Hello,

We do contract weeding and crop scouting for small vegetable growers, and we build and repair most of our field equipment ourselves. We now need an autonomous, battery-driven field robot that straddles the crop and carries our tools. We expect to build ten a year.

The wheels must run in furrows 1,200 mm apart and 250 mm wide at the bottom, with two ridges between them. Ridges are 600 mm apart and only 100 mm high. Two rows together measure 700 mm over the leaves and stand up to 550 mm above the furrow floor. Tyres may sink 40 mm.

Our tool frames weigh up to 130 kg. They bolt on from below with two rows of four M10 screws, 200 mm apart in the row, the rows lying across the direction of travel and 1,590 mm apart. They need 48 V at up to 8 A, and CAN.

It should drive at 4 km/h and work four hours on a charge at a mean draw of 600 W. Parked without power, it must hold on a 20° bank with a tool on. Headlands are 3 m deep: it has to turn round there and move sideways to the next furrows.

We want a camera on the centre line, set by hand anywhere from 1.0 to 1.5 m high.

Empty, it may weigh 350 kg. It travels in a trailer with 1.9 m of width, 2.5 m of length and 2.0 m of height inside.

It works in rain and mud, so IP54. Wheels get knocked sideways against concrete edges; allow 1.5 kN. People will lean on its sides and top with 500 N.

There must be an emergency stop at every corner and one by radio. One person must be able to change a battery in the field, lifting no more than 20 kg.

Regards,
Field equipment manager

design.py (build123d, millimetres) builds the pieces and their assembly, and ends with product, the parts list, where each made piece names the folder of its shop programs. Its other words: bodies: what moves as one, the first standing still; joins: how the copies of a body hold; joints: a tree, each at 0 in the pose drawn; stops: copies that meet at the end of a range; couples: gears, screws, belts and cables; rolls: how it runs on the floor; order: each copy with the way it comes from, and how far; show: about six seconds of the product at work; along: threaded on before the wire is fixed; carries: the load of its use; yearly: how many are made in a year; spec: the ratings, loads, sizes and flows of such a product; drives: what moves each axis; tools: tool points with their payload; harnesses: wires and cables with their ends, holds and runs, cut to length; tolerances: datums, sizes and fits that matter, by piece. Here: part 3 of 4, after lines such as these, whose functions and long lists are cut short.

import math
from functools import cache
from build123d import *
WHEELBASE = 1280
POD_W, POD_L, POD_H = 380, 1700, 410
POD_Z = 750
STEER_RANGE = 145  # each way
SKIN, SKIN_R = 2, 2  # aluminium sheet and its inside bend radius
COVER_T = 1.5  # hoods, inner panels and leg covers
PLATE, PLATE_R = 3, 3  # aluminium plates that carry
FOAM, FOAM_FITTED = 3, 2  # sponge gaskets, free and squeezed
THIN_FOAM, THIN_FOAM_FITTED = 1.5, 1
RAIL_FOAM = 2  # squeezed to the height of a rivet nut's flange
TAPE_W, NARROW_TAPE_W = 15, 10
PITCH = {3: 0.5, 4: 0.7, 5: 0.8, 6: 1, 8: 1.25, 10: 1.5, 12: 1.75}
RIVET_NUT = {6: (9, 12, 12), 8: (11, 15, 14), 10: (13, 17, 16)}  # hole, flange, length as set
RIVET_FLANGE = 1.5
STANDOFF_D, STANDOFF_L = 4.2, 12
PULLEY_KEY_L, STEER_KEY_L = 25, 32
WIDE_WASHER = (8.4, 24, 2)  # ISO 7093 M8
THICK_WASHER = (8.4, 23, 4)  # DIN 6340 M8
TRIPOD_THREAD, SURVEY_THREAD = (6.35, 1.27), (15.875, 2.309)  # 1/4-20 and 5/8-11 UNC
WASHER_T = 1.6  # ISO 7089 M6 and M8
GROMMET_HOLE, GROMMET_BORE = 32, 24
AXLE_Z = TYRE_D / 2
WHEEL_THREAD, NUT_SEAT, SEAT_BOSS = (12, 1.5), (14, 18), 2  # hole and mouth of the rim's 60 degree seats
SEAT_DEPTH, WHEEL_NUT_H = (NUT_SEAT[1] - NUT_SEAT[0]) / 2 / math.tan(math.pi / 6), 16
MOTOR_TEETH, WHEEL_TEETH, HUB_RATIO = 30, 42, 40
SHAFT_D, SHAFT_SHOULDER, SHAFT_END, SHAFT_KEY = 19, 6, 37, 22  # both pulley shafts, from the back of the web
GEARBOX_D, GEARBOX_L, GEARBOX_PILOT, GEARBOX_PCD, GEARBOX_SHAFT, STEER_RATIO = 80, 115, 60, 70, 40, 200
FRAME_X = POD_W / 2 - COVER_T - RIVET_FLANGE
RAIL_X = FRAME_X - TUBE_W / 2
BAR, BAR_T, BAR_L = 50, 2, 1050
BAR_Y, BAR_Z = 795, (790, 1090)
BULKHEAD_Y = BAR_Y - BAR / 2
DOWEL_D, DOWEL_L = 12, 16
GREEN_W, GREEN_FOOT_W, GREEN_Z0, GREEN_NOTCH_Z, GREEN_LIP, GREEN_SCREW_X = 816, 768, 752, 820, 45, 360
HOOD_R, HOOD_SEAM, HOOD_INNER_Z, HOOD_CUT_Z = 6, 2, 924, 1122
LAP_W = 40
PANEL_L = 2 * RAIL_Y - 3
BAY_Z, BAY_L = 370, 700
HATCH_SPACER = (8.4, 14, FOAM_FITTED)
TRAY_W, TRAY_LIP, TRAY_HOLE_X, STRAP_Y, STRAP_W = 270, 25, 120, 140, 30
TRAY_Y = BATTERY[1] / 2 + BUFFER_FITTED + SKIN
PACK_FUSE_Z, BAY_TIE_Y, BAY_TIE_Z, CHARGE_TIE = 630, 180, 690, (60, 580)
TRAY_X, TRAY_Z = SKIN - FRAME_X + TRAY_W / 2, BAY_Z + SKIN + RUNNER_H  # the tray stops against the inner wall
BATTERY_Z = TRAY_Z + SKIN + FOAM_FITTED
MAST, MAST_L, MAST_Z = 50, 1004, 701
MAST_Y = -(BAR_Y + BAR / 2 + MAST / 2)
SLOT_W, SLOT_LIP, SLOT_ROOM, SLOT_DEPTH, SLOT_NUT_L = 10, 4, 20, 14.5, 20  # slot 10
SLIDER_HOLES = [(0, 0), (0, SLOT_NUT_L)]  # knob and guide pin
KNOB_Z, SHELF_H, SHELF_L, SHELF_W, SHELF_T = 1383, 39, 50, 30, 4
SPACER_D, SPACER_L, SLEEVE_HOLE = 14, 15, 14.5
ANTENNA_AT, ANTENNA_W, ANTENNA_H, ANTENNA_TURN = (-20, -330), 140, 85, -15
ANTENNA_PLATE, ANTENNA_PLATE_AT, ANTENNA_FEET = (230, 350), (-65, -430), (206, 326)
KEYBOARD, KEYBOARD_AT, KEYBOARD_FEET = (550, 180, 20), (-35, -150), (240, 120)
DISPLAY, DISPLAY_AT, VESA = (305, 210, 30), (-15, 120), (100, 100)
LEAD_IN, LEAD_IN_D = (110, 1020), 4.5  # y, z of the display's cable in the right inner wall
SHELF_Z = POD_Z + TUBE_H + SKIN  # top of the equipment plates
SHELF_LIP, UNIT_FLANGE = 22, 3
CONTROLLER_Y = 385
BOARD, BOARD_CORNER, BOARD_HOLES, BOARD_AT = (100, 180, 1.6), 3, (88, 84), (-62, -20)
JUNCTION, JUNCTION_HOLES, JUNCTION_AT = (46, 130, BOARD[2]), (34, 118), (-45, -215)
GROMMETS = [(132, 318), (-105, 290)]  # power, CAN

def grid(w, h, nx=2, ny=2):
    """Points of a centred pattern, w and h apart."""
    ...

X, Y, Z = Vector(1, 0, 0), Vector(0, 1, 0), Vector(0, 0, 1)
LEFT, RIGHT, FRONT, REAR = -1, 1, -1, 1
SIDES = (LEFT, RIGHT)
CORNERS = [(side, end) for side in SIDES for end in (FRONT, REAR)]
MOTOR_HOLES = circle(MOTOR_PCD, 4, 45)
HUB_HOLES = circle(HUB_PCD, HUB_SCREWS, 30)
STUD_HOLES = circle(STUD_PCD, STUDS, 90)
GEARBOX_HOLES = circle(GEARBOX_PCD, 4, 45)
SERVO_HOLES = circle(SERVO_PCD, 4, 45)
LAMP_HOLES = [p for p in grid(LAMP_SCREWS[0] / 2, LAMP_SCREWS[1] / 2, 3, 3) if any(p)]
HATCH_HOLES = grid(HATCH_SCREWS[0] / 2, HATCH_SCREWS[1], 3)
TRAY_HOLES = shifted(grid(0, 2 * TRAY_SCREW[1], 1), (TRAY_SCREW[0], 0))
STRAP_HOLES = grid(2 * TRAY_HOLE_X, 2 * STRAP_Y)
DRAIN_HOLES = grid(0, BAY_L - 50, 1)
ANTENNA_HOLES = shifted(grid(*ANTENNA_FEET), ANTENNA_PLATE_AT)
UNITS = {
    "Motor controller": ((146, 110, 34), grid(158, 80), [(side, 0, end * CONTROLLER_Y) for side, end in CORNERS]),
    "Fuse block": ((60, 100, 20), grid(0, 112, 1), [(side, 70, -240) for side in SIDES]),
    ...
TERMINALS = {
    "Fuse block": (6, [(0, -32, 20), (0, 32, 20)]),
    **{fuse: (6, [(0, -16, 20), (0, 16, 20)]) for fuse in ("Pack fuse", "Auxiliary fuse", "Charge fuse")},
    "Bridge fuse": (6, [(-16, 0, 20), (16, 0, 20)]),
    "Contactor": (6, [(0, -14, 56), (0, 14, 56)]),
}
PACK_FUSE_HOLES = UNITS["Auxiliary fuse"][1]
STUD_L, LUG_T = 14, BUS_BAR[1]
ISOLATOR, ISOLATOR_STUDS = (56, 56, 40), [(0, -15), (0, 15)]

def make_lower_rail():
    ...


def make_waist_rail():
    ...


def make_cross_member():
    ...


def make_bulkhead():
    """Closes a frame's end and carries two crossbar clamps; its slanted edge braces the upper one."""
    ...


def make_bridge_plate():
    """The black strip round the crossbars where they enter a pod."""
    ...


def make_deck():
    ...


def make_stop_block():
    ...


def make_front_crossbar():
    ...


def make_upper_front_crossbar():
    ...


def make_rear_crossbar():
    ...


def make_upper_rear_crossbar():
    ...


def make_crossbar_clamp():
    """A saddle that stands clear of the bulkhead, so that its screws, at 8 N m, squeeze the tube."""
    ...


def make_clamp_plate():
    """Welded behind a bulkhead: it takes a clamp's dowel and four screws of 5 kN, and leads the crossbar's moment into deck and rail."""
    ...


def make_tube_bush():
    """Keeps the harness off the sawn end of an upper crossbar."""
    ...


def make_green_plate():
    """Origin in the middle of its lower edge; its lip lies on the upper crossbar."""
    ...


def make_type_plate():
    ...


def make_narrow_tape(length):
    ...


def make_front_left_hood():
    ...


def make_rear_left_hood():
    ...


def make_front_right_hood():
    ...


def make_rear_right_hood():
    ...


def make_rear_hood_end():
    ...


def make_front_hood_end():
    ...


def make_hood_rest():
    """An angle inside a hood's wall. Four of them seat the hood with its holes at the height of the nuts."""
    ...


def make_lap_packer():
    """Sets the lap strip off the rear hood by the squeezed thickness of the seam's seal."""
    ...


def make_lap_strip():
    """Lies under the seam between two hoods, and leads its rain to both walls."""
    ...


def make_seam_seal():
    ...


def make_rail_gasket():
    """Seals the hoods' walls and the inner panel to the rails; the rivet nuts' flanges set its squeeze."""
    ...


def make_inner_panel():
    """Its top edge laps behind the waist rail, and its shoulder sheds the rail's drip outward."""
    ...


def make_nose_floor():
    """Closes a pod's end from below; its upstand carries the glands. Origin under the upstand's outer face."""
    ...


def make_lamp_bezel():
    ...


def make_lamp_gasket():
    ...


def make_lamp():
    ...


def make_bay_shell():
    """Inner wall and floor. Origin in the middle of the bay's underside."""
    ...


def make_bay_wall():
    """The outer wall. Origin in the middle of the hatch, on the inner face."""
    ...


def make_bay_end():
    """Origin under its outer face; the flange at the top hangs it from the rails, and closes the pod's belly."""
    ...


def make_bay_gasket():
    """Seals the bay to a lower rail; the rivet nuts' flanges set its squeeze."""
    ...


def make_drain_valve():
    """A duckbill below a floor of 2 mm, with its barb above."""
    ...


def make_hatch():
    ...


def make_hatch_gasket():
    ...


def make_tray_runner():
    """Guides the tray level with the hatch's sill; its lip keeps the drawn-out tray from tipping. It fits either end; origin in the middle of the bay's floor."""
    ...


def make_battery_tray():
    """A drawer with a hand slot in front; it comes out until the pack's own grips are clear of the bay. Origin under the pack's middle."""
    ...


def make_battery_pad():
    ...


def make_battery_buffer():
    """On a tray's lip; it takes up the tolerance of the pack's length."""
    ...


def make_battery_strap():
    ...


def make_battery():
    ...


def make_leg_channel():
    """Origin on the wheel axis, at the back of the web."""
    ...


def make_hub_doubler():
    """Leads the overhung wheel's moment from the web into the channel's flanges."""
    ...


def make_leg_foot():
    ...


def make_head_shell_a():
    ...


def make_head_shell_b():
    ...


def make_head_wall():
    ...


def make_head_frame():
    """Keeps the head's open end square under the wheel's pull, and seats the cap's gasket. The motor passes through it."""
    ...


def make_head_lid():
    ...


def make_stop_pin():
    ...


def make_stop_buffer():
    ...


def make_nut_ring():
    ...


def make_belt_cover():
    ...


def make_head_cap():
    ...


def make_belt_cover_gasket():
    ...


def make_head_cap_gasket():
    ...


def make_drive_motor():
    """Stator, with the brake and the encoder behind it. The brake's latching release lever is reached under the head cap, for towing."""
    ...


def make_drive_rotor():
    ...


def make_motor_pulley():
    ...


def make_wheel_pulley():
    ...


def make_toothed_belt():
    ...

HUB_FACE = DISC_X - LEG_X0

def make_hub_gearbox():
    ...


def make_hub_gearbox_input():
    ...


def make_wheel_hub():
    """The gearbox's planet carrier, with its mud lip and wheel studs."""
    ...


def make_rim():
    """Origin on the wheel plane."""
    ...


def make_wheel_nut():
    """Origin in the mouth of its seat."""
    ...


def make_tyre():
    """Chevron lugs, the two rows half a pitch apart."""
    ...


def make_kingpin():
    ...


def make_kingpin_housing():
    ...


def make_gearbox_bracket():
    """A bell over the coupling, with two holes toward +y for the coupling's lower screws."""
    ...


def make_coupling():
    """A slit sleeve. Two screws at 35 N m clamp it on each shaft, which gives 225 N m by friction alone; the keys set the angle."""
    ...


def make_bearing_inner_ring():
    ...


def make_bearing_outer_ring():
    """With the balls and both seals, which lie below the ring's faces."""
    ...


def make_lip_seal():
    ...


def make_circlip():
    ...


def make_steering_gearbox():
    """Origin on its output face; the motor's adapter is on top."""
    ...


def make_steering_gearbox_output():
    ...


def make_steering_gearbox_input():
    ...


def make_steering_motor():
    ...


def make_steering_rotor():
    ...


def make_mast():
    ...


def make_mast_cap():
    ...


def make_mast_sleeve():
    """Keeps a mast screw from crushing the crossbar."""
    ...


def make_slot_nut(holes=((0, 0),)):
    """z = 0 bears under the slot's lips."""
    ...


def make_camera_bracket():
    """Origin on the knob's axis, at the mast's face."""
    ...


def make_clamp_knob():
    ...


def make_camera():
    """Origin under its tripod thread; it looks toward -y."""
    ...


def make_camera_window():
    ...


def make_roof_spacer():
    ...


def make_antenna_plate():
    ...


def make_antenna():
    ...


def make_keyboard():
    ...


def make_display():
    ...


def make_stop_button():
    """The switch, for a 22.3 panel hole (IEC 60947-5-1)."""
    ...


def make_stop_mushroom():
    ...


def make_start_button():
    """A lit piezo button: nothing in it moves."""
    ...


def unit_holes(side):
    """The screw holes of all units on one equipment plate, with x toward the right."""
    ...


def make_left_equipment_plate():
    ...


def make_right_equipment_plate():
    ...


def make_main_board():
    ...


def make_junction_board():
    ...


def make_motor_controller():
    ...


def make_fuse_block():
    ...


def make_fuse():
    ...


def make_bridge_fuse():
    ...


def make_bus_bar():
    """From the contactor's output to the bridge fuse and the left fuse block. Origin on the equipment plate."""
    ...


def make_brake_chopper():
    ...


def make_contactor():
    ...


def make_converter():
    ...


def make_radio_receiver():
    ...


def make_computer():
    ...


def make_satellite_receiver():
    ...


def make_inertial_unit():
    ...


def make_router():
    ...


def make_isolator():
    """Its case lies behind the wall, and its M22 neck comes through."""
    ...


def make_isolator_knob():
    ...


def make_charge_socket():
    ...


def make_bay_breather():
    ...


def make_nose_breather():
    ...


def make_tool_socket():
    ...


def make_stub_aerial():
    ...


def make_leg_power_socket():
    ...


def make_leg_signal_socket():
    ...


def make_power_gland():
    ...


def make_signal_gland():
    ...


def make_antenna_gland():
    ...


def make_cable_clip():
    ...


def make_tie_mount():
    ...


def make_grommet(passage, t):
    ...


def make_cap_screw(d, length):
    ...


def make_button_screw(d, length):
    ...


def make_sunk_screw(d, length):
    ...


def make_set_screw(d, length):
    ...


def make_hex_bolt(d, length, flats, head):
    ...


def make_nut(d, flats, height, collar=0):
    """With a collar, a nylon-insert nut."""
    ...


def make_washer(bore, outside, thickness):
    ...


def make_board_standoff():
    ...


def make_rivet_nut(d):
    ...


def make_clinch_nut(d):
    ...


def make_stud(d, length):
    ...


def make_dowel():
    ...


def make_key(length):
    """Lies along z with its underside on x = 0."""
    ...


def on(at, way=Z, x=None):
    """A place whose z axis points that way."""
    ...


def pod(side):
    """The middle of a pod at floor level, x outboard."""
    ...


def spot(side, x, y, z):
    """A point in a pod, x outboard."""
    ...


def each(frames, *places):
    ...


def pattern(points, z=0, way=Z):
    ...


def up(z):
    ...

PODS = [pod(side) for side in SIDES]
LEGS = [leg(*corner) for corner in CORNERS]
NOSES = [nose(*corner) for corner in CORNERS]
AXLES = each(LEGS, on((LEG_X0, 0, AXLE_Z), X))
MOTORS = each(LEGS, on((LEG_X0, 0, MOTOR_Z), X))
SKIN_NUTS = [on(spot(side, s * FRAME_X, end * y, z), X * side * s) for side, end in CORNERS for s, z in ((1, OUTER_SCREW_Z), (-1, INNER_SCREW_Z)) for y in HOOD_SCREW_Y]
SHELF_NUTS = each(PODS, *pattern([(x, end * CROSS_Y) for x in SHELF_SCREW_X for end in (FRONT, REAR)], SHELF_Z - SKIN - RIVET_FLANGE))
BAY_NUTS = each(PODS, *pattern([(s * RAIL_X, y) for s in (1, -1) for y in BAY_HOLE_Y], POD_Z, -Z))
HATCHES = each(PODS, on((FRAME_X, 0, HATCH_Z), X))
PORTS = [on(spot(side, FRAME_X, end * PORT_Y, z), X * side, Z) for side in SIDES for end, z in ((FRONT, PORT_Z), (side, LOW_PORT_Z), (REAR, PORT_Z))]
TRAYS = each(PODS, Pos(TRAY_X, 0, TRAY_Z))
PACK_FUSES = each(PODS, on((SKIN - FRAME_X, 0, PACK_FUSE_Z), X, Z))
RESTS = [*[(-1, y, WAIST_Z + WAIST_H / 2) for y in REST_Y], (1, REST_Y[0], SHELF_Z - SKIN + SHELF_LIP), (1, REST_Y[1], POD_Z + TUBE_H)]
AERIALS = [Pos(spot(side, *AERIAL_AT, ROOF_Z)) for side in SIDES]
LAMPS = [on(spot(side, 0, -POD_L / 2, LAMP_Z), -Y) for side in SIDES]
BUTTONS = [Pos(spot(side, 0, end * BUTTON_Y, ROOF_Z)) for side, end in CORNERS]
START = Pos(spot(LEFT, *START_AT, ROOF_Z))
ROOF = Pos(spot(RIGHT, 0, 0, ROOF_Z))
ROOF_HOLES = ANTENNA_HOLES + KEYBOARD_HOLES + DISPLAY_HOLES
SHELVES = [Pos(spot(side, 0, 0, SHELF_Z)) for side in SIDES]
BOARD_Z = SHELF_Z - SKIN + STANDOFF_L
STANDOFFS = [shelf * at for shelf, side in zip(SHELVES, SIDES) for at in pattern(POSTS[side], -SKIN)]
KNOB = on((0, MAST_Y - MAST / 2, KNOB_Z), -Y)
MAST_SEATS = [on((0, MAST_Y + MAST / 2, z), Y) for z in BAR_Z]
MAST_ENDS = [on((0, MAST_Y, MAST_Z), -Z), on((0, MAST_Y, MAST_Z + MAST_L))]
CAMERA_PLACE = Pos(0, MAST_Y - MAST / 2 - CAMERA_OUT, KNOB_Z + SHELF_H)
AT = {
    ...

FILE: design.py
    "Rear hood end": [on(spot(side, 0, POD_L / 2, POD_Z), -Y) for side in SIDES],
    "Hood rest": [on(spot(side, s * (POD_W / 2 - COVER_T), end * y, z), Z, X * -side * s) for side, end in CORNERS for s, y, z in RESTS],
    "Lap packer": [Pos(0, (HOOD_SEAM + LAP_W / 2) / 2, POD_Z) * at for at in PODS],
    "Lap strip": each(PODS, up(POD_Z)),
    "Seam seal": [Pos(0, (TAPE_W - LAP_W) / 2, POD_Z) * at for at in PODS],
    "Hood screw": each(SKIN_NUTS, up(RIVET_FLANGE + COVER_T)),
    "Lamp": each(LAMPS, up(-COVER_T - THIN_FOAM_FITTED)),
    "Lamp gasket": each(LAMPS, up(-COVER_T - THIN_FOAM)),
    "Lamp bezel": LAMPS,
    "Bezel screw": each(LAMPS, *pattern(LAMP_HOLES, SKIN)),
    "Stop button": BUTTONS,
    "Stop mushroom": BUTTONS,
    "Start button": [START],
    "Button nut": each([*BUTTONS, START], on((0, 0, -COVER_T), -Z)),
    "Stub aerial": AERIALS,
    "Aerial nut": each(AERIALS, on((0, 0, -COVER_T), -Z)),

    "Bay shell": each(PODS, up(BAY_Z)),
    "Bay wall": each(HATCHES, up(-SKIN)),
    "Bay end": [Pos(spot(side, 0, end * BAY_L / 2, BAY_Z)) * Rot(0, 0, 90 - 90 * end) for side, end in CORNERS],
    "Bay gasket": each(PODS, *[Pos(s * RAIL_X, 0, POD_Z - RAIL_FOAM) for s in (1, -1)]),
    "Bay screw": each(BAY_NUTS, up(RIVET_FLANGE + SKIN)),
    "Bay drain": each(PODS, *pattern(DRAIN_HOLES, BAY_Z)),
    "Hatch nut": each(HATCHES, *pattern(HATCH_HOLES, -SKIN, -Z)),
    "Hatch gasket": each(HATCHES, up(FOAM_FITTED - FOAM)),
    "Hatch spacer": each(HATCHES, *pattern(HATCH_HOLES)),
    "Hatch": each(HATCHES, up(FOAM_FITTED)),
    "Hatch screw": each(HATCHES, *pattern(HATCH_HOLES, FOAM_FITTED + SKIN)),
    "Bay breather": [PORTS[k] for k in (0, 1, 3)],
    "Isolator": each(PORTS[2::3], up(-SKIN)),
    "Isolator knob": each(PORTS[2::3], up(-SKIN)),
    "Charge socket": [PORTS[4]],
    "Port nut": [at if k % 3 == 2 else at * on((0, 0, -SKIN), -Z) for k, at in enumerate(PORTS)],
    "Pack fuse": PACK_FUSES,
    "Fuse stud": each(PACK_FUSES, *pattern(PACK_FUSE_HOLES, -SKIN)),
    "Fuse nut": each(PACK_FUSES, *pattern(PACK_FUSE_HOLES, UNIT_FLANGE)),
    "Tie mount": [*[at for side in SIDES for at in (on(spot(side, SKIN - FRAME_X, BAY_TIE_Y, BAY_TIE_Z), X * side, Z), on(spot(side, 0, BAY_L / 2 - SKIN, BAY_TIE_Z), -Y, Z))],
                  on(spot(RIGHT, CHARGE_TIE[0], BAY_L / 2 - SKIN, CHARGE_TIE[1]), -Y)],
    "Tray runner": [Pos(spot(side, 0, 0, BAY_Z + SKIN)) * Rot(0, 0, 90 - 90 * side * end) for side, end in CORNERS],
    "Battery tray": TRAYS,
    "Tray nut": each(TRAYS, *pattern(TRAY_HOLES, -SKIN, -Z)),
    "Tray stud": each(TRAYS, *pattern(STRAP_HOLES)),
    "Tray washer": each(TRAYS, *pattern(TRAY_HOLES, SKIN)),
    "Tray screw": each(TRAYS, *pattern(TRAY_HOLES, SKIN + WASHER_T)),
    "Battery pad": each(TRAYS, up(SKIN)),
    "Battery buffer": each(TRAYS, *[on((0, s * (TRAY_Y - SKIN), TRAY_LIP - SKIN - TAPE_W / 2), Y * -s) for s in (-1, 1)]),
    "Battery": [Pos(spot(side, TRAY_X, 0, BATTERY_Z)) for side in SIDES],
    "Battery strap": each(TRAYS, *pattern(grid(0, 2 * STRAP_Y, 1), SKIN)),
    "Strap nut": each(TRAYS, *pattern(STRAP_HOLES, 2 * SKIN)),

    "Left equipment plate": [SHELVES[0] * up(-SKIN)],
    "Right equipment plate": [SHELVES[1] * up(-SKIN)],
    "Plate screw": each(SHELF_NUTS, up(RIVET_FLANGE + SKIN)),
    "Plate grommet": [Pos(spot(side, *at, SHELF_Z - SKIN)) for side in SIDES for at in GROMMETS],
    "Unit nut": [shelf * at for shelf, side in zip(SHELVES, SIDES) for at in pattern(unit_holes(side), -SKIN, -Z)],
    "Unit screw": [shelf * at for shelf, side in zip(SHELVES, SIDES) for at in pattern(unit_holes(side), UNIT_FLANGE)],
    **{unit: [Pos(0, y) * pod(side) * Pos(x, 0, SHELF_Z) for side, x, y in copies] for unit, (_, _, copies) in UNITS.items()},
    "Motor controller": each(NOSES, Pos(0, WHEELBASE / 2 - CONTROLLER_Y, SHELF_Z)),
    "Bus bar": [Pos(spot(LEFT, UNITS["Contactor"][2][0][1], 0, SHELF_Z))],
    "Main board": [Pos(spot(LEFT, *BOARD_AT, BOARD_Z))],
    "Junction board": [Pos(spot(RIGHT, *JUNCTION_AT, BOARD_Z))],
    "Board standoff": STANDOFFS,
    "Board screw": each(STANDOFFS, up(STANDOFF_L + BOARD[2])),

    "Mast": [Pos(0, MAST_Y, MAST_Z)],
    "Mast cap": MAST_ENDS,
    "Mast cap screw": each(MAST_ENDS, up(PLATE)),
    "Slot nut": each(MAST_SEATS, up(-SLOT_LIP)),
    "Camera slider": [KNOB * up(-SLOT_LIP)],
    "Guide pin": [KNOB * Pos(*SLIDER_HOLES[1], SHELF_T)],
    "Mast sleeve": each(MAST_SEATS, up(BAR_T)),
    "Mast washer": each(MAST_SEATS, up(BAR)),
    "Mast screw": each(MAST_SEATS, up(BAR + WIDE_WASHER[2])),
    "Camera bracket": [Pos(KNOB.position)],
    "Clamp knob": [KNOB * up(SHELF_T)],
    "Camera": [CAMERA_PLACE],
    "Camera window": [CAMERA_PLACE],
    "Camera screw": [CAMERA_PLACE * on((0, 0, -SHELF_T), -Z)],

    "Roof spacer": each([ROOF], *pattern(ROOF_HOLES)),
    "Roof screw": each([ROOF], *pattern(ROOF_HOLES, -SKIN, -Z)),
    "Antenna plate": [ROOF * Pos(*ANTENNA_PLATE_AT, SPACER_L)],
    "Antenna plate nut": each([ROOF], *pattern(ANTENNA_HOLES, SPACER_L + PLATE)),
    "Antenna": [ROOF * Pos(*ANTENNA_AT, SPACER_L + PLATE) * Rot(0, 0, ANTENNA_TURN)],
    "Antenna bolt": [ROOF * on((*ANTENNA_AT, SPACER_L), -Z)],
    "Keyboard": [ROOF * Pos(*KEYBOARD_AT, SPACER_L)],
    "Display": [ROOF * Pos(*DISPLAY_AT, SPACER_L)],
    "Cable clip": [on((350, -BULKHEAD_Y, BAR_Z[1]), Y, Z), *[Pos(spot(RIGHT, -108, y, SHELF_Z)) for y in (-230, -370, -510)],
                   on(spot(RIGHT, -CHARGE_TIE[0], BAY_L / 2 - SKIN, CHARGE_TIE[1]), -Y)],
    "Hood grommet": [on(spot(RIGHT, COVER_T - POD_W / 2, *LEAD_IN), -X)],
}
AT["Terminal nut"] = [at * Pos(x, y, z + LUG_T) for unit, (_, studs) in TERMINALS.items() for at in AT[unit] for x, y, z in studs]
AT["Isolator nut"] = each(AT["Isolator"], *pattern(ISOLATOR_STUDS, -ISOLATOR[2] - LUG_T, -Z))


def placed(piece, shape):
    return [at * shape for at in AT[piece]]


if __name__ == "__main__":
    assembly = Compound(children=[
        *placed("Lower rail", make_lower_rail()),  # Lower rail
        *placed("Waist rail", make_waist_rail()),  # Waist rail
        *placed("Cross member", make_cross_member()),  # Cross member
        *placed("Bulkhead", make_bulkhead()),  # Bulkhead
        *placed("Bridge plate", make_bridge_plate()),  # Bridge plate
        *placed("Deck", make_deck()),  # Deck
        *placed("Hood rivet nut", make_rivet_nut(6)),  # Hood rivet nut
        *placed("Panel rivet nut", make_rivet_nut(6)),  # Panel rivet nut
        *placed("Plate rivet nut", make_rivet_nut(6)),  # Plate rivet nut
        *placed("Bay rivet nut", make_rivet_nut(8)),  # Bay rivet nut
        *placed("Rail gasket", make_rail_gasket()),  # Rail gasket
        *placed("Stop block", make_stop_block()),  # Stop block
        *placed("Stop block screw", make_cap_screw(8, 25)),  # Stop block screw
        *placed("Front crossbar", make_front_crossbar()),  # Front crossbar
        *placed("Upper front crossbar", make_upper_front_crossbar()),  # Upper front crossbar
        *placed("Rear crossbar", make_rear_crossbar()),  # Rear crossbar
        *placed("Upper rear crossbar", make_upper_rear_crossbar()),  # Upper rear crossbar
        *placed("Tool nut", make_rivet_nut(10)),  # Tool nut
        *placed("Crossbar dowel", make_dowel()),  # Crossbar dowel
        *placed("Crossbar clamp", make_crossbar_clamp()),  # Crossbar clamp
        *placed("Clamp screw", make_cap_screw(8, 75)),  # Clamp screw
        *placed("Clamp plate", make_clamp_plate()),  # Clamp plate
        *placed("Tube bush", make_tube_bush()),  # Tube bush
        *placed("Crossbar rivet nut", make_rivet_nut(8)),  # Crossbar rivet nut
        *placed("Green plate", make_green_plate()),  # Green plate
        *placed("Green plate pad", make_narrow_tape(2 * GREEN_SCREW_X - 40)),  # Green plate pad
        *placed("Type plate", make_type_plate()),  # Type plate
        *placed("Green plate screw", make_button_screw(8, 16)),  # Green plate screw
        *placed("Leg channel", make_leg_channel()),  # Leg channel
        *placed("Hub doubler", make_hub_doubler()),  # Hub doubler
        *placed("Leg drain", make_drain_valve()),  # Leg drain
        *placed("Leg foot", make_leg_foot()),  # Leg foot
        *placed("Head shell A", make_head_shell_a()),  # Head shell A
        *placed("Head shell B", make_head_shell_b()),  # Head shell B
        *placed("Head wall", make_head_wall()),  # Head wall
        *placed("Head frame", make_head_frame()),  # Head frame
        *placed("Head lid", make_head_lid()),  # Head lid
        *placed("Stop pin", make_stop_pin()),  # Stop pin
        *placed("Stop buffer", make_stop_buffer()),  # Stop buffer
        *placed("Leg rivet nut", make_rivet_nut(8)),  # Leg rivet nut
        *placed("Belt cover", make_belt_cover()),  # Belt cover
        *placed("Belt cover gasket", make_belt_cover_gasket()),  # Belt cover gasket
        *placed("Head cap", make_head_cap()),  # Head cap
        *placed("Head cap gasket", make_head_cap_gasket()),  # Head cap gasket
        *placed("Cover washer", make_washer(*WIDE_WASHER)),  # Cover washer
        *placed("Cover screw", make_button_screw(8, 16)),  # Cover screw
        *placed("Leg power socket", make_leg_power_socket()),  # Leg power socket
        *placed("Leg signal socket", make_leg_signal_socket()),  # Leg signal socket
        *placed("Socket nut", make_nut(16, 24, 8)),  # Socket nut
        *placed("Drive motor", make_drive_motor()),  # Drive motor
        *placed("Drive rotor", make_drive_rotor()),  # Drive rotor
        *placed("Motor washer", make_washer(6.4, 12, WASHER_T)),  # Motor washer
        *placed("Motor screw", make_cap_screw(6, 16)),  # Motor screw
        *placed("Hub gearbox", make_hub_gearbox()),  # Hub gearbox
        *placed("Hub gearbox input", make_hub_gearbox_input()),  # Hub gearbox input
        *placed("Wheel hub", make_wheel_hub()),  # Wheel hub
        *placed("Hub gearbox screw", make_cap_screw(8, 20)),  # Hub gearbox screw
        *placed("Pulley key", make_key(PULLEY_KEY_L)),  # Pulley key
        *placed("Motor pulley", make_motor_pulley()),  # Motor pulley
        *placed("Wheel pulley", make_wheel_pulley()),  # Wheel pulley
        *placed("Pulley washer", make_washer(*THICK_WASHER)),  # Pulley washer
        *placed("Pulley screw", make_button_screw(8, 16)),  # Pulley screw
        *placed("Toothed belt", make_toothed_belt()),  # Toothed belt
        *placed("Rim", make_rim()),  # Rim
        *placed("Tyre", make_tyre()),  # Tyre
        *placed("Wheel nut", make_wheel_nut()),  # Wheel nut
        *placed("Kingpin", make_kingpin()),  # Kingpin
        *placed("Nut ring", make_nut_ring()),  # Nut ring
        *placed("Kingpin screw", make_sunk_screw(10, 30)),  # Kingpin screw
        *placed("Kingpin housing", make_kingpin_housing()),  # Kingpin housing
        *placed("Bearing inner ring", make_bearing_inner_ring()),  # Bearing inner ring
        *placed("Bearing outer ring", make_bearing_outer_ring()),  # Bearing outer ring
        *placed("Lip seal", make_lip_seal()),  # Lip seal
        *placed("Circlip", make_circlip()),  # Circlip
        *placed("Housing screw", make_cap_screw(8, 25)),  # Housing screw
        *placed("Kingpin key", make_key(STEER_KEY_L)),  # Kingpin key
        *placed("Gearbox key", make_key(STEER_KEY_L)),  # Gearbox key
        *placed("Coupling", make_coupling()),  # Coupling
        *placed("Coupling screw", make_cap_screw(8, 25)),  # Coupling screw
        *placed("Gearbox bracket", make_gearbox_bracket()),  # Gearbox bracket
        *placed("Bracket screw", make_cap_screw(6, 20)),  # Bracket screw
        *placed("Steering gearbox", make_steering_gearbox()),  # Steering gearbox
        *placed("Steering gearbox output", make_steering_gearbox_output()),  # Steering gearbox output

        *placed("Steering gearbox input", make_steering_gearbox_input()),  # Steering gearbox input
        *placed("Steering gearbox screw", make_cap_screw(6, 20)),  # Steering gearbox screw
        *placed("Steering motor", make_steering_motor()),  # Steering motor
        *placed("Steering rotor", make_steering_rotor()),  # Steering rotor
        *placed("Steering motor screw", make_cap_screw(5, 16)),  # Steering motor screw
        *placed("Nose floor", make_nose_floor()),  # Nose floor
        *placed("Nose screw", make_button_screw(6, 10)),  # Nose screw
        *placed("Power gland", make_power_gland()),  # Power gland
        *placed("Signal gland", make_signal_gland()),  # Signal gland
        *placed("Gland nut", make_nut(16, 24, 8)),  # Gland nut
        *placed("Antenna gland", make_antenna_gland()),  # Antenna gland
        *placed("Nose breather", make_nose_breather()),  # Nose breather
        *placed("Tool power socket", make_tool_socket()),  # Tool power socket
        *placed("Tool data socket", make_tool_socket()),  # Tool data socket
        *placed("Breather nut", make_nut(12, 18, 6)),  # Breather nut
        *placed("Inner panel", make_inner_panel()),  # Inner panel
        *placed("Panel seal", make_narrow_tape(PANEL_L)),  # Panel seal
        *placed("Panel screw", make_button_screw(6, 12)),  # Panel screw
        *placed("Front left hood", make_front_left_hood()),  # Front left hood
        *placed("Rear left hood", make_rear_left_hood()),  # Rear left hood
        *placed("Front right hood", make_front_right_hood()),  # Front right hood
        *placed("Rear right hood", make_rear_right_hood()),  # Rear right hood
        *placed("Front hood end", make_front_hood_end()),  # Front hood end
        *placed("Rear hood end", make_rear_hood_end()),  # Rear hood end
        *placed("Hood rest", make_hood_rest()),  # Hood rest
        *placed("Lap packer", make_lap_packer()),  # Lap packer
        *placed("Lap strip", make_lap_strip()),  # Lap strip
        *placed("Seam seal", make_seam_seal()),  # Seam seal
        *placed("Hood screw", make_button_screw(6, 12)),  # Hood screw
        *placed("Lamp", make_lamp()),  # Lamp
        *placed("Lamp gasket", make_lamp_gasket()),  # Lamp gasket
        *placed("Lamp bezel", make_lamp_bezel()),  # Lamp bezel
        *placed("Bezel screw", make_button_screw(4, 12)),  # Bezel screw
        *placed("Stop button", make_stop_button()),  # Stop button
        *placed("Stop mushroom", make_stop_mushroom()),  # Stop mushroom
        *placed("Start button", make_start_button()),  # Start button
        *placed("Button nut", make_nut(22, 27, 5)),  # Button nut
        *placed("Stub aerial", make_stub_aerial()),  # Stub aerial
        *placed("Aerial nut", make_nut(12, 18, 6)),  # Aerial nut
        *placed("Bay shell", make_bay_shell()),  # Bay shell
        *placed("Bay wall", make_bay_wall()),  # Bay wall
        *placed("Bay end", make_bay_end()),  # Bay end
        *placed("Bay gasket", make_bay_gasket()),  # Bay gasket
        *placed("Bay screw", make_button_screw(8, 16)),  # Bay screw
        *placed("Bay drain", make_drain_valve()),  # Bay drain
        *placed("Hatch nut", make_clinch_nut(6)),  # Hatch nut
        *placed("Hatch gasket", make_hatch_gasket()),  # Hatch gasket
        *placed("Hatch spacer", make_washer(*HATCH_SPACER)),  # Hatch spacer
        *placed("Hatch", make_hatch()),  # Hatch
        *placed("Hatch screw", make_button_screw(6, 12)),  # Hatch screw
        *placed("Bay breather", make_bay_breather()),  # Bay breather
        *placed("Isolator", make_isolator()),  # Isolator
        *placed("Isolator knob", make_isolator_knob()),  # Isolator knob
        *placed("Charge socket", make_charge_socket()),  # Charge socket
        *placed("Port nut", make_nut(22, 27, 5)),  # Port nut
        *placed("Pack fuse", make_fuse()),  # Pack fuse
        *placed("Fuse stud", make_stud(4, 12)),  # Fuse stud
        *placed("Fuse nut", make_nut(4, 7, 3.2, 1.8)),  # Fuse nut
        *placed("Tie mount", make_tie_mount()),  # Tie mount
        *placed("Tray runner", make_tray_runner()),  # Tray runner
        *placed("Battery tray", make_battery_tray()),  # Battery tray
        *placed("Tray nut", make_clinch_nut(6)),  # Tray nut
        *placed("Tray stud", make_stud(6, 16)),  # Tray stud
        *placed("Tray washer", make_washer(6.4, 18, WASHER_T)),  # Tray washer
        *placed("Tray screw", make_button_screw(6, 12)),  # Tray screw
        *placed("Battery pad", make_battery_pad()),  # Battery pad
        *placed("Battery buffer", make_battery_buffer()),  # Battery buffer
        *placed("Battery", make_battery()),  # Battery
        *placed("Battery strap", make_battery_strap()),  # Battery strap
        *placed("Strap nut", make_nut(6, 10, 5.2, 1.8)),  # Strap nut
        *placed("Left equipment plate", make_left_equipment_plate()),  # Left equipment plate
        *placed("Right equipment plate", make_right_equipment_plate()),  # Right equipment plate
        *placed("Plate screw", make_button_screw(6, 12)),  # Plate screw
        *placed("Plate grommet", make_grommet(GROMMET_BORE, SKIN)),  # Plate grommet
        *placed("Unit nut", make_clinch_nut(4)),  # Unit nut
        *placed("Unit screw", make_button_screw(4, 8)),  # Unit screw
        *placed("Motor controller", make_motor_controller()),  # Motor controller
        *placed("Fuse block", make_fuse_block()),  # Fuse block
        *placed("Bridge fuse", make_bridge_fuse()),  # Bridge fuse
        *placed("Bus bar", make_bus_bar()),  # Bus bar
        *placed("Contactor", make_contactor()),  # Contactor
        *placed("Auxiliary fuse", make_fuse()),  # Auxiliary fuse
        *placed("Charge fuse", make_fuse()),  # Charge fuse
        *placed("Converter", make_converter()),  # Converter
        *placed("Brake chopper", make_brake_chopper()),  # Brake chopper
        *placed("Radio receiver", make_radio_receiver()),  # Radio receiver
        *placed("Computer", make_computer()),  # Computer
        *placed("Satellite receiver", make_satellite_receiver()),  # Satellite receiver
        *placed("Inertial unit", make_inertial_unit()),  # Inertial unit
        *placed("Router", make_router()),  # Router
        *placed("Main board", make_main_board()),  # Main board
        *placed("Junction board", make_junction_board()),  # Junction board
        *placed("Board standoff", make_board_standoff()),  # Board standoff
        *placed("Board screw", make_cap_screw(3, 8)),  # Board screw
        *placed("Mast", make_mast()),  # Mast
        *placed("Mast cap", make_mast_cap()),  # Mast cap
        *placed("Mast cap screw", make_button_screw(8, 16)),  # Mast cap screw
        *placed("Slot nut", make_slot_nut()),  # Slot nut
        *placed("Camera slider", make_slot_nut(SLIDER_HOLES)),  # Camera slider
        *placed("Guide pin", make_set_screw(8, 16)),  # Guide pin
        *placed("Mast sleeve", make_mast_sleeve()),  # Mast sleeve
        *placed("Mast washer", make_washer(*WIDE_WASHER)),  # Mast washer
        *placed("Mast screw", make_cap_screw(8, 65)),  # Mast screw
        *placed("Camera bracket", make_camera_bracket()),  # Camera bracket
        *placed("Clamp knob", make_clamp_knob()),  # Clamp knob
        *placed("Camera", make_camera()),  # Camera
        *placed("Camera window", make_camera_window()),  # Camera window
        *placed("Camera screw", make_hex_bolt(TRIPOD_THREAD[0], 11.1, 11, 4)),  # Camera screw
        *placed("Roof spacer", make_roof_spacer()),  # Roof spacer
        *placed("Roof screw", make_button_screw(4, 25)),  # Roof screw
        *placed("Antenna plate", make_antenna_plate()),  # Antenna plate
        *placed("Antenna plate nut", make_clinch_nut(4)),  # Antenna plate nut
        *placed("Antenna", make_antenna()),  # Antenna
        *placed("Antenna bolt", make_hex_bolt(SURVEY_THREAD[0], 19, 24, 10)),  # Antenna bolt
        *placed("Keyboard", make_keyboard()),  # Keyboard
        *placed("Display", make_display()),  # Display
        *placed("Cable clip", make_cable_clip()),  # Cable clip
        *placed("Hood grommet", make_grommet(LEAD_IN_D, COVER_T)),  # Hood grommet
        *placed("Terminal nut", make_nut(6, 10, 5.2, 1.8)),  # Terminal nut
        *placed("Isolator nut", make_nut(6, 10, 5.2, 1.8)),  # Isolator nut
    ])


# ---------------------------------------------------------------- pieces
S355, SHEET, BILLET = "structural steel S355", "aluminium 5052-H32", "aluminium 6061-T6"
ANTHRACITE, WHITE, LIME = "#34363c paint", "#f3f2f0 paint", "#b2e008 paint"


def made(name, material, finish):
    return {name: {"folder": name.lower().replace(" ", "_"), "material": material, "finish": finish}}


def bought(what, finish, grams, threads=(), **more):
    return {"bought": what, "finish": finish, "grams": grams, **({"threads": list(threads)} if threads else {}), **more}


def standard(what, *names):
    return {name: {"bought": what, "finish": "stainless steel" if "ISO7380" in what else "zinc steel"} for name in names}


def threads(male, d, z0, z1, points=((0, 0),), pitch=None):
    return [{"male": male, "d": d, "pitch": pitch or PITCH[d], "from": [x, y, z0], "to": [x, y, z1]} for x, y in points]


def terminals(unit):
    d, studs = TERMINALS[unit]
    return threads(True, d, studs[0][2], studs[0][2] + STUD_L, [p[:2] for p in studs])


def rivet_nuts(d, *names):
    return {name: bought(f"blind rivet nut M{d}, knurled", "zinc steel", d - 2, threads(False, d, RIVET_FLANGE, -RIVET_NUT[d][2]), material="steel") for name in names}


DRIVE_MOTOR = "brushless motor 48 V 500 W 3000 rpm 1.6 N m, with Hall sensors, encoder and spring-applied holding brake 4 N m with hand release"
HUB_GEARBOX = f"planetary wheel gearbox {HUB_RATIO}:1, 250 N m peak, taper roller output bearings, cassette seal"
STEERING_MOTOR = "brushless servo motor 48 V 200 W 3000 rpm 0.64 N m, with batteryless multi-turn absolute encoder"
STEERING_GEARBOX = f"planetary gearbox size 80, {STEER_RATIO}:1"
WHEEL = "wheel with pneumatic tractor tyre 20x8.00-10 on a steel rim 5x112"
KINGPIN_BEARING = "deep groove ball bearing 6208-2RS, 40 x 80 x 18"
STOP_BUTTON = "emergency stop button 22 mm, 2 NC, latching, IP67"
ISOLATOR_SWITCH = "battery isolator switch 60 V 100 A"
DEPTH_CAMERA = "stereo depth camera, USB, 5 V 3 W"

PIECES = {
    **made("Lower rail", S355, ANTHRACITE),
    **made("Waist rail", S355, ANTHRACITE),
    **made("Cross member", S355, ANTHRACITE),
    **made("Bulkhead", S355, ANTHRACITE),
    **made("Bridge plate", S355, ANTHRACITE),
    **made("Deck", S355, ANTHRACITE),
    **made("Stop block", BILLET, "aluminium"),
    **made("Front crossbar", S355, ANTHRACITE),
    **made("Upper front crossbar", S355, ANTHRACITE),
    **made("Rear crossbar", S355, ANTHRACITE),
    **made("Upper rear crossbar", S355, ANTHRACITE),
    **made("Crossbar clamp", BILLET, "aluminium"),
    **made("Clamp plate", S355, ANTHRACITE),
    **made("Green plate", SHEET, LIME),
    **made("Type plate", SHEET, "aluminium"),
    **made("Leg channel", S355, ANTHRACITE),
    **made("Hub doubler", S355, ANTHRACITE),
    **made("Leg foot", S355, ANTHRACITE),
    **made("Head shell A", S355, ANTHRACITE),
    **made("Head shell B", S355, ANTHRACITE),
    **made("Head wall", S355, ANTHRACITE),
    **made("Head frame", S355, ANTHRACITE),
    **made("Head lid", S355, ANTHRACITE),
    **made("Stop pin", S355, ANTHRACITE),
    **made("Belt cover", SHEET, ANTHRACITE),
    **made("Head cap", SHEET, ANTHRACITE),
    **made("Belt cover gasket", "foam", "black rubber"),
    **made("Head cap gasket", "foam", "black rubber"),
    **made("Kingpin", "alloy steel 42CrMo4", "zinc steel"),
    **made("Nut ring", S355, ANTHRACITE),
    **made("Kingpin housing", BILLET, "aluminium"),
    **made("Coupling", "alloy steel 42CrMo4", "zinc steel"),
    **made("Gearbox bracket", BILLET, "aluminium"),
    **made("Nose floor", SHEET, "aluminium"),
    **made("Inner panel", SHEET, WHITE),
    **made("Front left hood", SHEET, WHITE),
    **made("Rear left hood", SHEET, WHITE),
    **made("Front right hood", SHEET, WHITE),
    **made("Rear right hood", SHEET, WHITE),
    **made("Front hood end", SHEET, WHITE),
    **made("Rear hood end", SHEET, WHITE),
    **made("Hood rest", SHEET, WHITE),
    **made("Lap packer", SHEET, WHITE),
    **made("Lap strip", SHEET, WHITE),
    **made("Rail gasket", "foam", "black rubber"),
    **made("Lamp bezel", "stainless steel 304", "chrome"),
    **made("Lamp gasket", "foam", "black rubber"),
    **made("Bay shell", SHEET, WHITE),
    **made("Bay wall", SHEET, WHITE),
    **made("Bay end", SHEET, WHITE),
    **made("Bay gasket", "foam", "black rubber"),
    **made("Hatch", SHEET, WHITE),
    **made("Hatch gasket", "foam", "black rubber"),
    **made("Tray runner", SHEET, WHITE),
    **made("Battery tray", SHEET, "aluminium"),
    **made("Battery pad", "foam", "black rubber"),
    **made("Battery strap", SHEET, "aluminium"),
    **made("Left equipment plate", SHEET, "aluminium"),
    **made("Right equipment plate", SHEET, "aluminium"),
    **made("Bus bar", "copper", "tin"),
    **made("Main board", "FR4", "green"),
    **made("Junction board", "FR4", "green"),
    **made("Mast", "aluminium 6063-T6", "aluminium"),
    **made("Mast cap", SHEET, "aluminium"),
    **made("Camera bracket", SHEET, "aluminium"),
    **made("Antenna plate", SHEET, WHITE),

    "Drive motor": bought(DRIVE_MOTOR, "black paint", 2500, threads(False, 6, 0, -12, MOTOR_HOLES)),
    "Drive rotor": bought(DRIVE_MOTOR, "steel", 700, threads(False, 8, SHAFT_END, SHAFT_END - 20)),
    "Hub gearbox": bought(HUB_GEARBOX, "dark grey paint", 3100, threads(False, 8, 0, -14, HUB_HOLES)),
    "Hub gearbox input": bought(HUB_GEARBOX, "steel", 270, threads(False, 8, SHAFT_END, SHAFT_END - 20)),
    "Wheel hub": bought(HUB_GEARBOX, "zinc steel", 1900, threads(True, WHEEL_THREAD[0], HUB_FACE, HUB_FACE - 22, STUD_HOLES, WHEEL_THREAD[1])),
    "Wheel nut": bought("wheel nut M12x1.5, 60 degree cone, class 10", "zinc steel", 22,
                        threads(False, WHEEL_THREAD[0], -SEAT_DEPTH, WHEEL_NUT_H - SEAT_DEPTH, pitch=WHEEL_THREAD[1]), material="steel"),  # 90 N m
    "Motor pulley": bought(f"timing pulley HTD {MOTOR_TEETH}-5M-15, flanged, bore 19 with keyway", "aluminium", 100, material="aluminium"),
    "Wheel pulley": bought(f"timing pulley HTD {WHEEL_TEETH}-5M-15, bore 19 with keyway", "aluminium", 190, material="aluminium"),
    "Toothed belt": bought("toothed belt HTD 950-5M-15", "black rubber", 55, material="rubber"),
    "Rim": bought(WHEEL, "#d8d8d4 paint", 3000, material="steel"),
    "Tyre": bought(WHEEL, "#3b3b3d rubber", 5800, material="rubber"),
    "Bearing inner ring": bought(KINGPIN_BEARING, "steel", 110, material="steel"),
    "Bearing outer ring": bought(KINGPIN_BEARING, "steel", 260, material="steel"),
    "Lip seal": bought("radial shaft seal DIN 3760 50x80x8", "black rubber", 35, material="rubber NBR"),
    "Circlip": bought("circlip DIN 471 40x1.75", "blackened steel", 6, material="spring steel", flexible=True),
    "Pulley key": bought(f"parallel key DIN 6885 A 6x6x{PULLEY_KEY_L}", "steel", 7, material="steel"),
    **{name: bought(f"parallel key DIN 6885 A 6x6x{STEER_KEY_L}", "steel", 9, material="steel") for name in ("Kingpin key", "Gearbox key")},
    "Steering gearbox": bought(STEERING_GEARBOX, "steel", 2200, threads(False, 6, 0, 14, GEARBOX_HOLES) + threads(False, 5, GEARBOX_L, GEARBOX_L - 12, SERVO_HOLES)),
    "Steering gearbox output": bought(STEERING_GEARBOX, "steel", 400),
    "Steering gearbox input": bought(STEERING_GEARBOX, "steel", 150),
    "Steering motor": bought(STEERING_MOTOR, "black paint", 700),
    "Steering rotor": bought(STEERING_MOTOR, "steel", 250),
    "Stop buffer": bought("rubber buffer sleeve 22 x 13.5 x 16", "black rubber", 4, material="rubber"),
    "Leg power socket": bought("panel socket M17, 5 poles, M16x1.5, with leads", "nickel", 35, threads(True, 16, 0, -11, pitch=1.5)),
    "Leg signal socket": bought("panel socket M12, 8 poles, M16x1.5, with leads", "nickel", 20, threads(True, 16, 0, -11, pitch=1.5)),
    "Power gland": bought("cable gland M16x1.5 for 6 to 10 mm", "nickel", 22, threads(True, 16, 0, -10, pitch=1.5)),
    "Signal gland": bought("cable gland M16x1.5 for 4 to 7 mm", "nickel", 22, threads(True, 16, 0, -10, pitch=1.5)),
    "Antenna gland": bought("cable gland M12x1.5 for 3 to 6 mm", "nickel", 14, threads(True, 12, 0, -10, pitch=1.5)),
    "Nose breather": bought("membrane vent plug M12x1.5", "light grey plastic", 3, threads(True, 12, 0, -10, pitch=1.5)),
    "Tool power socket": bought("panel socket M12 T-coded 63 V 12 A, M12x1.5, with leads and cap", "nickel", 25, threads(True, 12, 0, -16, pitch=1.5)),
    "Tool data socket": bought("panel socket M12 A-coded, M12x1.5, with lead and cap", "nickel", 20, threads(True, 12, 0, -16, pitch=1.5)),
    "Stub aerial": bought("stub antenna 868 MHz and 2.4 GHz, M12x1.5 stud with SMA jack", "black plastic", 20, threads(True, 12, 0, -10, pitch=1.5)),
    **{name: bought("duckbill drain valve for a 10 mm hole", "black rubber", 1, material="rubber EPDM") for name in ("Leg drain", "Bay drain")},
    "Seam seal": bought("self-adhesive EPDM sponge tape 15 x 3", "black rubber", 6, material="foam"),
    "Battery buffer": bought("self-adhesive EPDM sponge tape 15 x 10", "black rubber", 4, material="foam"),
    **{name: bought("self-adhesive EPDM sponge tape 10 x 2", "black rubber", grams, material="foam") for name, grams in (("Panel seal", 5), ("Green plate pad", 2))},
    "Hatch spacer": bought("spacer ring 14 x 8.4 x 2", "aluminium", 0.5, material="aluminium"),
    "Tube bush": bought("ribbed cable bush for square tube 50 x 2", "black plastic", 6, material="HDPE"),
    "Bay breather": bought("membrane vent plug M22x1.5", "black plastic", 9, threads(True, 22, 0, -10, pitch=1.5)),
    **{name: bought("back nut M22x1.5", "nickel", 9, threads(False, 22, 0, 5, pitch=1.5)) for name in ("Button nut", "Port nut")},
    "Lamp": bought("LED panel lamp 24 V 10 W, IP67", "#c3d2e8 plastic", 420, threads(False, 4, THIN_FOAM_FITTED, -7, LAMP_HOLES)),
    "Stop button": bought(STOP_BUTTON, "#e8e6dc plastic", 35, threads(True, 22, 0, -14, pitch=1.5)),
    "Stop mushroom": bought(STOP_BUTTON, "#d8323c plastic", 15),
    "Start button": bought("lit piezo push button 22 mm, 24 V", "#0f5c55 plastic", 30, threads(True, 22, 0, -14, pitch=1.5)),
    "Isolator": bought(ISOLATOR_SWITCH, "black plastic", 170, threads(True, 22, 0, 14, pitch=1.5) + threads(True, 6, -ISOLATOR[2], -ISOLATOR[2] - STUD_L, ISOLATOR_STUDS)),
    "Isolator knob": bought(ISOLATOR_SWITCH, "#d8323c plastic", 10),
    "Charge socket": bought("charge socket 60 V 20 A, 2 poles and 2 NC contacts that the plug opens, M22x1.5, with leads and cap", "black plastic", 45, threads(True, 22, 0, -14, pitch=1.5)),
    "Battery": bought("lithium-ion battery pack 48 V 35 Ah for parallel use, with BMS protection, switched output, thermistor and CAN", "#27405e paint", 15000),
    "Motor controller": bought("two-channel brushless motor controller 60 V 2 x 30 A, brake output with raised release voltage; CAN, 24 V logic supply and two safe torque off inputs, all isolated", "#23252a paint", 600),
    "Fuse block": bought("fuse block 58 V with negative bar, outlets fused 20, 20, 15, 10 and 3 A", "black plastic", 190, terminals("Fuse block")),
    **{name: bought("MIDI fuse 58 V 40 A in its holder", "black plastic", 50, terminals(name)) for name in ("Pack fuse", "Bridge fuse")},
    "Auxiliary fuse": bought("fuse 58 V 5 A in its holder", "black plastic", 50, terminals("Auxiliary fuse")),
    "Charge fuse": bought("fuse 58 V 20 A in its holder", "black plastic", 50, terminals("Charge fuse")),
    "Contactor": bought("DC contactor 100 A, coil 24 V 6 W", "black plastic", 330, terminals("Contactor")),
    "Converter": bought("DC/DC converter 48 V to 24 V 120 W, common minus, current limited", "aluminium", 320),
    "Brake chopper": bought("brake chopper 56 V 12 A with resistor and thermal cut-out", "aluminium", 800),
    "Radio receiver": bought("radio remote receiver 24 V 2 W with two stop contacts and CAN, paired with a hand transmitter with stop button", "#d9a514 plastic", 220),
    "Computer": bought("fanless navigation computer 24 V 40 W with CAN and PoE", "dark grey paint", 1300),  # 18 W of it go to its ports
    "Satellite receiver": bought("RTK GNSS receiver, USB, 5 V 1.5 W", "#2a4f8f paint", 140),
    "Inertial unit": bought("inertial measurement unit IMU, USB, 5 V 0.5 W", "#e0701a paint", 55),
    "Router": bought("wireless router, PoE, 5 W", "aluminium", 130),
    "Plate grommet": bought("rubber grommet 32 x 24 for 2 mm", "black rubber", 6, material="rubber"),
    "Hood grommet": bought("split sealing grommet 32 x 4.5 for 1.5 mm", "black rubber", 8, material="rubber EPDM"),
    "Cable clip": bought("self-adhesive cable clip for 5 mm", "black plastic", 1, material="PA6"),
    "Tie mount": bought("self-adhesive cable tie mount 28 x 28", "black plastic", 2, material="PA6"),
    "Camera": bought(DEPTH_CAMERA, "aluminium", 110, threads(False, TRIPOD_THREAD[0], 0, 10, pitch=TRIPOD_THREAD[1])),
    "Camera window": bought(DEPTH_CAMERA, "black plastic", 10),
    "Slot nut": bought("slot nut M8 for slot 10", "zinc steel", 27, threads(False, 8, 3, -10.2), material="steel"),
    "Camera slider": bought("slot nut 2 x M8 for slot 10", "zinc steel", 54, threads(False, 8, 3, -10.2, SLIDER_HOLES), material="steel"),
    "Clamp knob": bought("star knob screw 25, M8x15", "black plastic", 16, threads(True, 8, 0, -15)),
    "Antenna": bought("GNSS antenna, active, 5/8-11 mount", "white plastic", 450, threads(False, SURVEY_THREAD[0], 0, 20, pitch=SURVEY_THREAD[1])),
    "Antenna bolt": bought("hexagon bolt 5/8-11 UNC x 3/4", "stainless steel", 65, threads(True, SURVEY_THREAD[0], 0, -19, pitch=SURVEY_THREAD[1])),
    "Keyboard": bought("sealed keyboard, USB, IP65", "#1c2233 plastic", 900, threads(False, 4, 0, 10, grid(*KEYBOARD_FEET))),
    "Display": bought("service display with USB hub, USB-C, 8 W, IP65, VESA 100", "#16181d plastic", 1100, threads(False, 4, 0, 10, grid(*VESA))),
    "Roof spacer": bought("spacer sleeve 14 x 4.5 x 15", "aluminium", 6, material="aluminium"),

    **rivet_nuts(6, "Hood rivet nut", "Panel rivet nut", "Plate rivet nut"),
    **rivet_nuts(8, "Bay rivet nut", "Crossbar rivet nut", "Leg rivet nut"),
    **rivet_nuts(10, "Tool nut"),
    "Tray washer": bought("wide washer ISO 7093 M6", "stainless steel", 3, material="steel"),
    **{name: bought("wide washer ISO 7093 M8", "stainless steel", 6, material="steel") for name in ("Cover washer", "Mast washer")},
    "Pulley washer": bought("hardened washer DIN 6340 M8", "blackened steel", 11, material="steel"),
    "Mast sleeve": bought("spacer sleeve 14 x 8.4 x 48", "zinc steel", 37, material="steel"),
    "Camera screw": bought("camera screw 1/4-20 UNC x 7/16", "stainless steel", 4, threads(True, TRIPOD_THREAD[0], 0, -11.1, pitch=TRIPOD_THREAD[1])),
    **standard("ISO7089 M6", "Motor washer"),
    # Screws are set with medium thread lock, or have a nylon patch where plastic is near. Roof screws are bedded in sealant.
    **standard("ISO4762 M3x8", "Board screw"),
    **standard("ISO4762 M5x16", "Steering motor screw"),
    **standard("ISO4762 M6x16", "Motor screw"),
    **standard("ISO4762 M6x20", "Bracket screw", "Steering gearbox screw"),
    **standard("ISO4762 M8x20", "Hub gearbox screw"),
    **standard("ISO4762 M8x25", "Stop block screw", "Housing screw"),
    **standard("ISO4762 M8x25 12.9", "Coupling screw"),
    **standard("ISO4762 M8x65", "Mast screw"),
    **standard("ISO4762 M8x75", "Clamp screw"),
    **standard("ISO7380 M4x8", "Unit screw"),
    **standard("ISO7380 M4x12", "Bezel screw"),
    **standard("ISO7380 M4x25", "Roof screw"),
    **standard("ISO7380 M6x10", "Nose screw"),
    **standard("ISO7380 M6x12", "Panel screw", "Hood screw", "Hatch screw", "Plate screw", "Tray screw"),
    **standard("ISO7380 M8x16", "Green plate screw", "Cover screw", "Pulley screw", "Bay screw", "Mast cap screw"),
    **standard("ISO10642 M10x30", "Kingpin screw"),
    **standard("ISO4026 M8x16", "Guide pin"),
    **standard(f"ISO2338 {DOWEL_D}x{DOWEL_L}", "Crossbar dowel"),
    **standard("ISO10511 M4", "Fuse nut"),
    **standard("ISO7040 M6", "Strap nut", "Terminal nut", "Isolator nut"),
    **standard("ISO4035 M12x1.5", "Aerial nut", "Breather nut"),  # also on the antenna gland and the tool sockets
    **standard("ISO4035 M16x1.5", "Socket nut", "Gland nut"),
    **standard("CLINCH M4", "Unit nut", "Antenna plate nut"),
    **standard("CLINCH M6", "Hatch nut", "Tray nut"),
    **standard("STUD M6x16", "Tray stud"),
    **standard("STUD M4x12", "Fuse stud"),
    **standard("STANDOFF M3x12", "Board standoff"),
}


# ---------------------------------------------------------------- bodies and joints
def copies(*pieces):
    return [f"{piece}-{k + 1}" for piece in pieces for k in range(len(AT[piece]))]


def share(k, count, *pieces):
    """The copies that belong to the k-th of count like sub-assemblies."""
    return [copy for piece in pieces for n, copy in enumerate(copies(piece)) if n * count // len(AT[piece]) == k]


def corner(k, *pieces):
    return share(k, len(CORNERS), *pieces)


def half(k, *pieces):
    return share(k, len(SIDES), *pieces)


def place(copy):
    piece, _, number = copy.rpartition("-")
    return AT[piece][int(number) - 1]


def point(at, p):
    return (at * Pos(*p)).position


def heading(at, way):
    return point(at, way) - at.position


NAMES = ["front left", "rear left", "front right", "rear right"]
HOODS = [f"{name.capitalize()} hood-1" for name in NAMES]
HEAD_SHELLS = ["Head shell A-1", "Head shell B-1", "Head shell B-2", "Head shell A-2"]
PLATES = ["Left equipment plate-1", "Right equipment plate-1"]
BOARDS = ["Main board-1", "Junction board-1"]
SLIDE = [MAST_Z + SLOT_NUT_L / 2 - KNOB_Z, MAST_Z + MAST_L - 1.5 * SLOT_NUT_L - KNOB_Z]

# The stop buttons (4 mm, latching), the isolators (a quarter turn) and the brakes' release levers move inside their units, and are no joints
BODIES = {"frame": [], "camera": copies("Camera slider", "Guide pin", "Camera bracket", "Clamp knob", "Camera", "Camera window", "Camera screw")}
JOINTS = [{"name": "camera slide", "type": "slide", "on": "frame", "moves": "camera", "at": KNOB.position, "axis": Z, "range": SLIDE, "holds_by": ["Camera slider-1", "Mast-1"]}]
STOPS = [{"joint": "camera slide", "at": at, "between": ["Camera slider-1", cap]} for at, cap in zip(SLIDE, copies("Mast cap"))]
COUPLES, DRIVES = [], []
for k, name in enumerate(NAMES):
    BODIES |= {
        f"{name} leg": [HEAD_SHELLS[k], *corner(
            k, "Leg channel", "Hub doubler", "Leg foot", "Leg drain", "Head wall", "Head frame", "Head lid", "Stop pin", "Stop buffer", "Leg rivet nut",
            "Belt cover", "Belt cover gasket", "Head cap", "Head cap gasket",
            "Cover washer", "Cover screw", "Leg power socket", "Leg signal socket", "Socket nut", "Drive motor", "Motor washer", "Motor screw", "Hub gearbox",
            "Hub gearbox screw", "Toothed belt", "Kingpin", "Nut ring", "Kingpin screw", "Bearing inner ring", "Circlip", "Kingpin key", "Gearbox key", "Coupling",
            "Coupling screw", "Steering gearbox output")],
        f"{name} wheel": corner(k, "Wheel hub", "Rim", "Tyre", "Wheel nut"),
        f"{name} drive rotor": corner(k, "Drive rotor", "Motor pulley") + corner(k, "Pulley key", "Pulley washer", "Pulley screw")[::2],
        f"{name} gearbox input": corner(k, "Hub gearbox input", "Wheel pulley") + corner(k, "Pulley key", "Pulley washer", "Pulley screw")[1::2],
        f"{name} steering rotor": corner(k, "Steering rotor", "Steering gearbox input"),
    }
    JOINTS += [
        {"name": f"{name} steering", "type": "hinge", "on": "frame", "moves": f"{name} leg", "at": point(LEGS[k], Z * POD_Z), "axis": Z, "range": [-STEER_RANGE, STEER_RANGE]},
        {"name": f"{name} wheel", "type": "hinge", "on": f"{name} leg", "moves": f"{name} wheel", "at": point(LEGS[k], Z * AXLE_Z), "axis": X},
        {"name": f"{name} gearbox input", "type": "hinge", "on": f"{name} leg", "moves": f"{name} gearbox input", "at": AXLES[k].position, "axis": X},
        {"name": f"{name} drive rotor", "type": "hinge", "on": f"{name} leg", "moves": f"{name} drive rotor", "at": MOTORS[k].position, "axis": X},
        {"name": f"{name} steering rotor", "type": "hinge", "on": "frame", "moves": f"{name} steering rotor", "at": AT["Steering rotor"][k].position, "axis": Z},
    ]
    COUPLES += [
        {"follows": f"{name} steering rotor", "drive": f"{name} steering", "ratio": STEER_RATIO, "between": corner(k, "Steering gearbox input", "Steering gearbox output"), "unit": True},
        {"follows": f"{name} gearbox input", "drive": f"{name} wheel", "ratio": HUB_RATIO, "between": corner(k, "Hub gearbox input", "Wheel hub"), "unit": True},
        {"follows": f"{name} drive rotor", "drive": f"{name} gearbox input", "between": corner(k, "Motor pulley", "Wheel pulley"), "belt": f"Toothed belt-{k + 1}"},
    ]
    # Steering: 0.64 N m x 200 x 0.8 at 3000 rpm. Wheel: 1.6 N m x 1.4 x 40 x 0.92, and 53.5 rpm is 4.9 km/h. Peaks are the gearboxes' limits.
    # The steering's range is the controller's; the buffer meets the stop block at 149 degrees each way.
    # The brake gives 4 N m x 56 / 0.92 = 243 N m at the wheel; two of them hold 440 kg on a slope of 27 degrees.
    DRIVES += [
        {"joint": f"{name} steering", "by": corner(k, "Steering motor", "Steering rotor"), "rated": 100, "peak": 170, "speed": 90},
        {"joint": f"{name} wheel", "by": corner(k, "Drive motor", "Drive rotor"), "rated": 82, "peak": 250, "speed": 321, "brake": True},
    ]


# ---------------------------------------------------------------- joins
def joined(parts, hosts, how):
    """Shares the parts out evenly among the hosts."""
    return [[part, hosts[n * len(hosts) // len(parts)], how] for n, part in enumerate(parts)]


def on_side(side, *pieces):
    return [copy for copy in copies(*pieces) if place(copy).position.X * side > 0]


# Steel is MAG welded, aluminium TIG welded and ground flush. The bearings' inner rings slide on, between shoulder and circlip.
JOINS = [
    *joined(copies("Plate rivet nut"), [f"Cross member-{n}" for n in (2, 1) * 3 + (3, 4) * 3], "crimp"),
    *joined(copies("Panel rivet nut"), copies("Lower rail")[1::2], "crimp"),
    *joined(copies("Bay rivet nut"), copies("Lower rail"), "crimp"),
    *joined(copies("Crossbar rivet nut"), copies("Rear crossbar", "Upper rear crossbar") * 2, "crimp"),
    *joined(copies("Tool nut"), copies("Front crossbar", "Rear crossbar"), "crimp"),
    *joined(copies("Crossbar dowel"), copies("Clamp plate"), "press"),
    *joined(copies("Green plate pad", "Type plate"), copies("Rear crossbar", "Green plate"), "glue"),
    *joined(copies("Bridge plate"), copies("Bulkhead"), "weld"),
    *joined(copies("Clamp plate"), copies("Bulkhead"), "weld"),
    *[join for hosts in (copies("Deck"), copies("Lower rail")[1::2]) for join in joined(copies("Clamp plate")[::2], hosts, "weld")],
    *joined(copies("Tube bush"), copies("Upper front crossbar", "Upper rear crossbar") * 2, "press"),
    *joined(copies("Deck"), copies("Bulkhead"), "weld"),
    *joined(copies("Deck"), copies("Cross member"), "weld"),
    *joined(copies("Bulkhead"), copies("Waist rail"), "weld"),
    *[[part, rail, "weld"] for k in range(2) for rail in half(k, "Lower rail") for part in half(k, "Cross member", "Deck", "Bulkhead")],
    *joined(copies("Leg foot"), copies("Leg channel"), "weld"),
    *joined(copies("Head lid"), copies("Leg channel"), "weld"),
    *joined(HEAD_SHELLS, copies("Leg channel"), "weld"),
    *joined(HEAD_SHELLS, copies("Head lid"), "weld"),
    *[join for hosts in (HEAD_SHELLS, copies("Head lid"), copies("Leg channel")) for join in joined(copies("Head wall"), hosts, "weld")],
    *[join for hosts in (HEAD_SHELLS, copies("Head lid"), copies("Head wall")) for join in joined(copies("Head frame"), hosts, "weld")],
    *joined(copies("Hub doubler"), copies("Leg channel"), "weld"),
    *joined(copies("Nut ring"), copies("Head lid"), "weld"),
    *joined(copies("Stop pin"), copies("Head lid"), "weld"),
    *joined(copies("Stop buffer"), copies("Stop pin"), "press"),  # the deck above keeps it from slipping off
    *joined(copies("Leg drain"), copies("Leg foot"), "snap"),
    *joined(copies("Bay drain"), copies("Bay shell"), "snap"),
    *[join for k, (side, end) in enumerate(CORNERS) for join in joined(
        corner(k, "Leg rivet nut"), corner(k, "Leg channel") * 4 + [f"Head wall-{k + 1}", HEAD_SHELLS[k]][::side * end] * 2, "crimp")],
    *joined(copies("Belt cover gasket", "Head cap gasket", "Hatch gasket", "Battery pad"), copies("Belt cover", "Head cap", "Hatch", "Battery tray"), "glue"),
    *joined(copies("Bearing outer ring"), copies("Kingpin housing"), "press"),
    *joined(copies("Lip seal"), copies("Kingpin housing"), "press"),
    *[join for shaft in ("Kingpin", "Steering gearbox output") for join in joined(copies("Coupling"), copies(shaft), "clamp")],
    *joined(copies("Front hood end"), HOODS[::2], "weld"),
    *joined(copies("Rear hood end"), HOODS[1::2], "weld"),
    *joined(copies("Hood rest"), HOODS, "weld"),
    *joined(copies("Lap packer"), HOODS[1::2], "weld"),
    *joined(copies("Lap strip"), copies("Lap packer"), "weld"),
    *joined(copies("Battery buffer"), copies("Battery tray"), "glue"),
    *joined(copies("Seam seal"), copies("Lap strip"), "glue"),
    *joined(copies("Bay gasket"), copies("Lower rail"), "glue"),
    *[join for k in range(len(SIDES)) for join in joined(half(k, "Rail gasket"), half(k, "Lower rail", "Waist rail"), "glue")],
    *joined(copies("Panel seal"), copies("Inner panel"), "glue"),
    *joined(copies("Hatch spacer"), copies("Hatch"), "glue"),
    *joined(copies("Bay end"), copies("Bay shell"), "weld"),
    *joined(copies("Bay end"), copies("Bay wall"), "weld"),
    *joined(copies("Bay wall"), copies("Bay shell"), "weld"),
    *joined(copies("Hatch nut"), copies("Bay wall"), "press"),
    *joined(copies("Tray runner"), copies("Bay shell"), "weld"),
    *joined(copies("Fuse stud"), copies("Bay shell"), "press"),
    *joined(copies("Tie mount"), ["Bay shell-1", "Bay end-2", "Bay shell-2", "Bay end-4", "Bay end-4"], "glue"),
    *joined(copies("Tray nut"), copies("Tray runner"), "press"),
    *joined(copies("Tray stud"), copies("Battery tray"), "press"),
    *[[nut, plate, "press"] for side, plate in zip(SIDES, PLATES) for nut in on_side(side, "Unit nut", "Board standoff")],
    *joined(copies("Antenna plate nut"), copies("Antenna plate"), "press"),
    *joined(copies("Cable clip"), ["Upper front crossbar-1", *PLATES[1:] * 3, "Bay end-4"], "glue"),
    *joined(copies("Plate grommet"), PLATES, "snap"),
    *joined(copies("Hood grommet"), HOODS[3:], "snap"),
]


# ---------------------------------------------------------------- order of assembly
def first(*names):
    return {"put": list(names)}
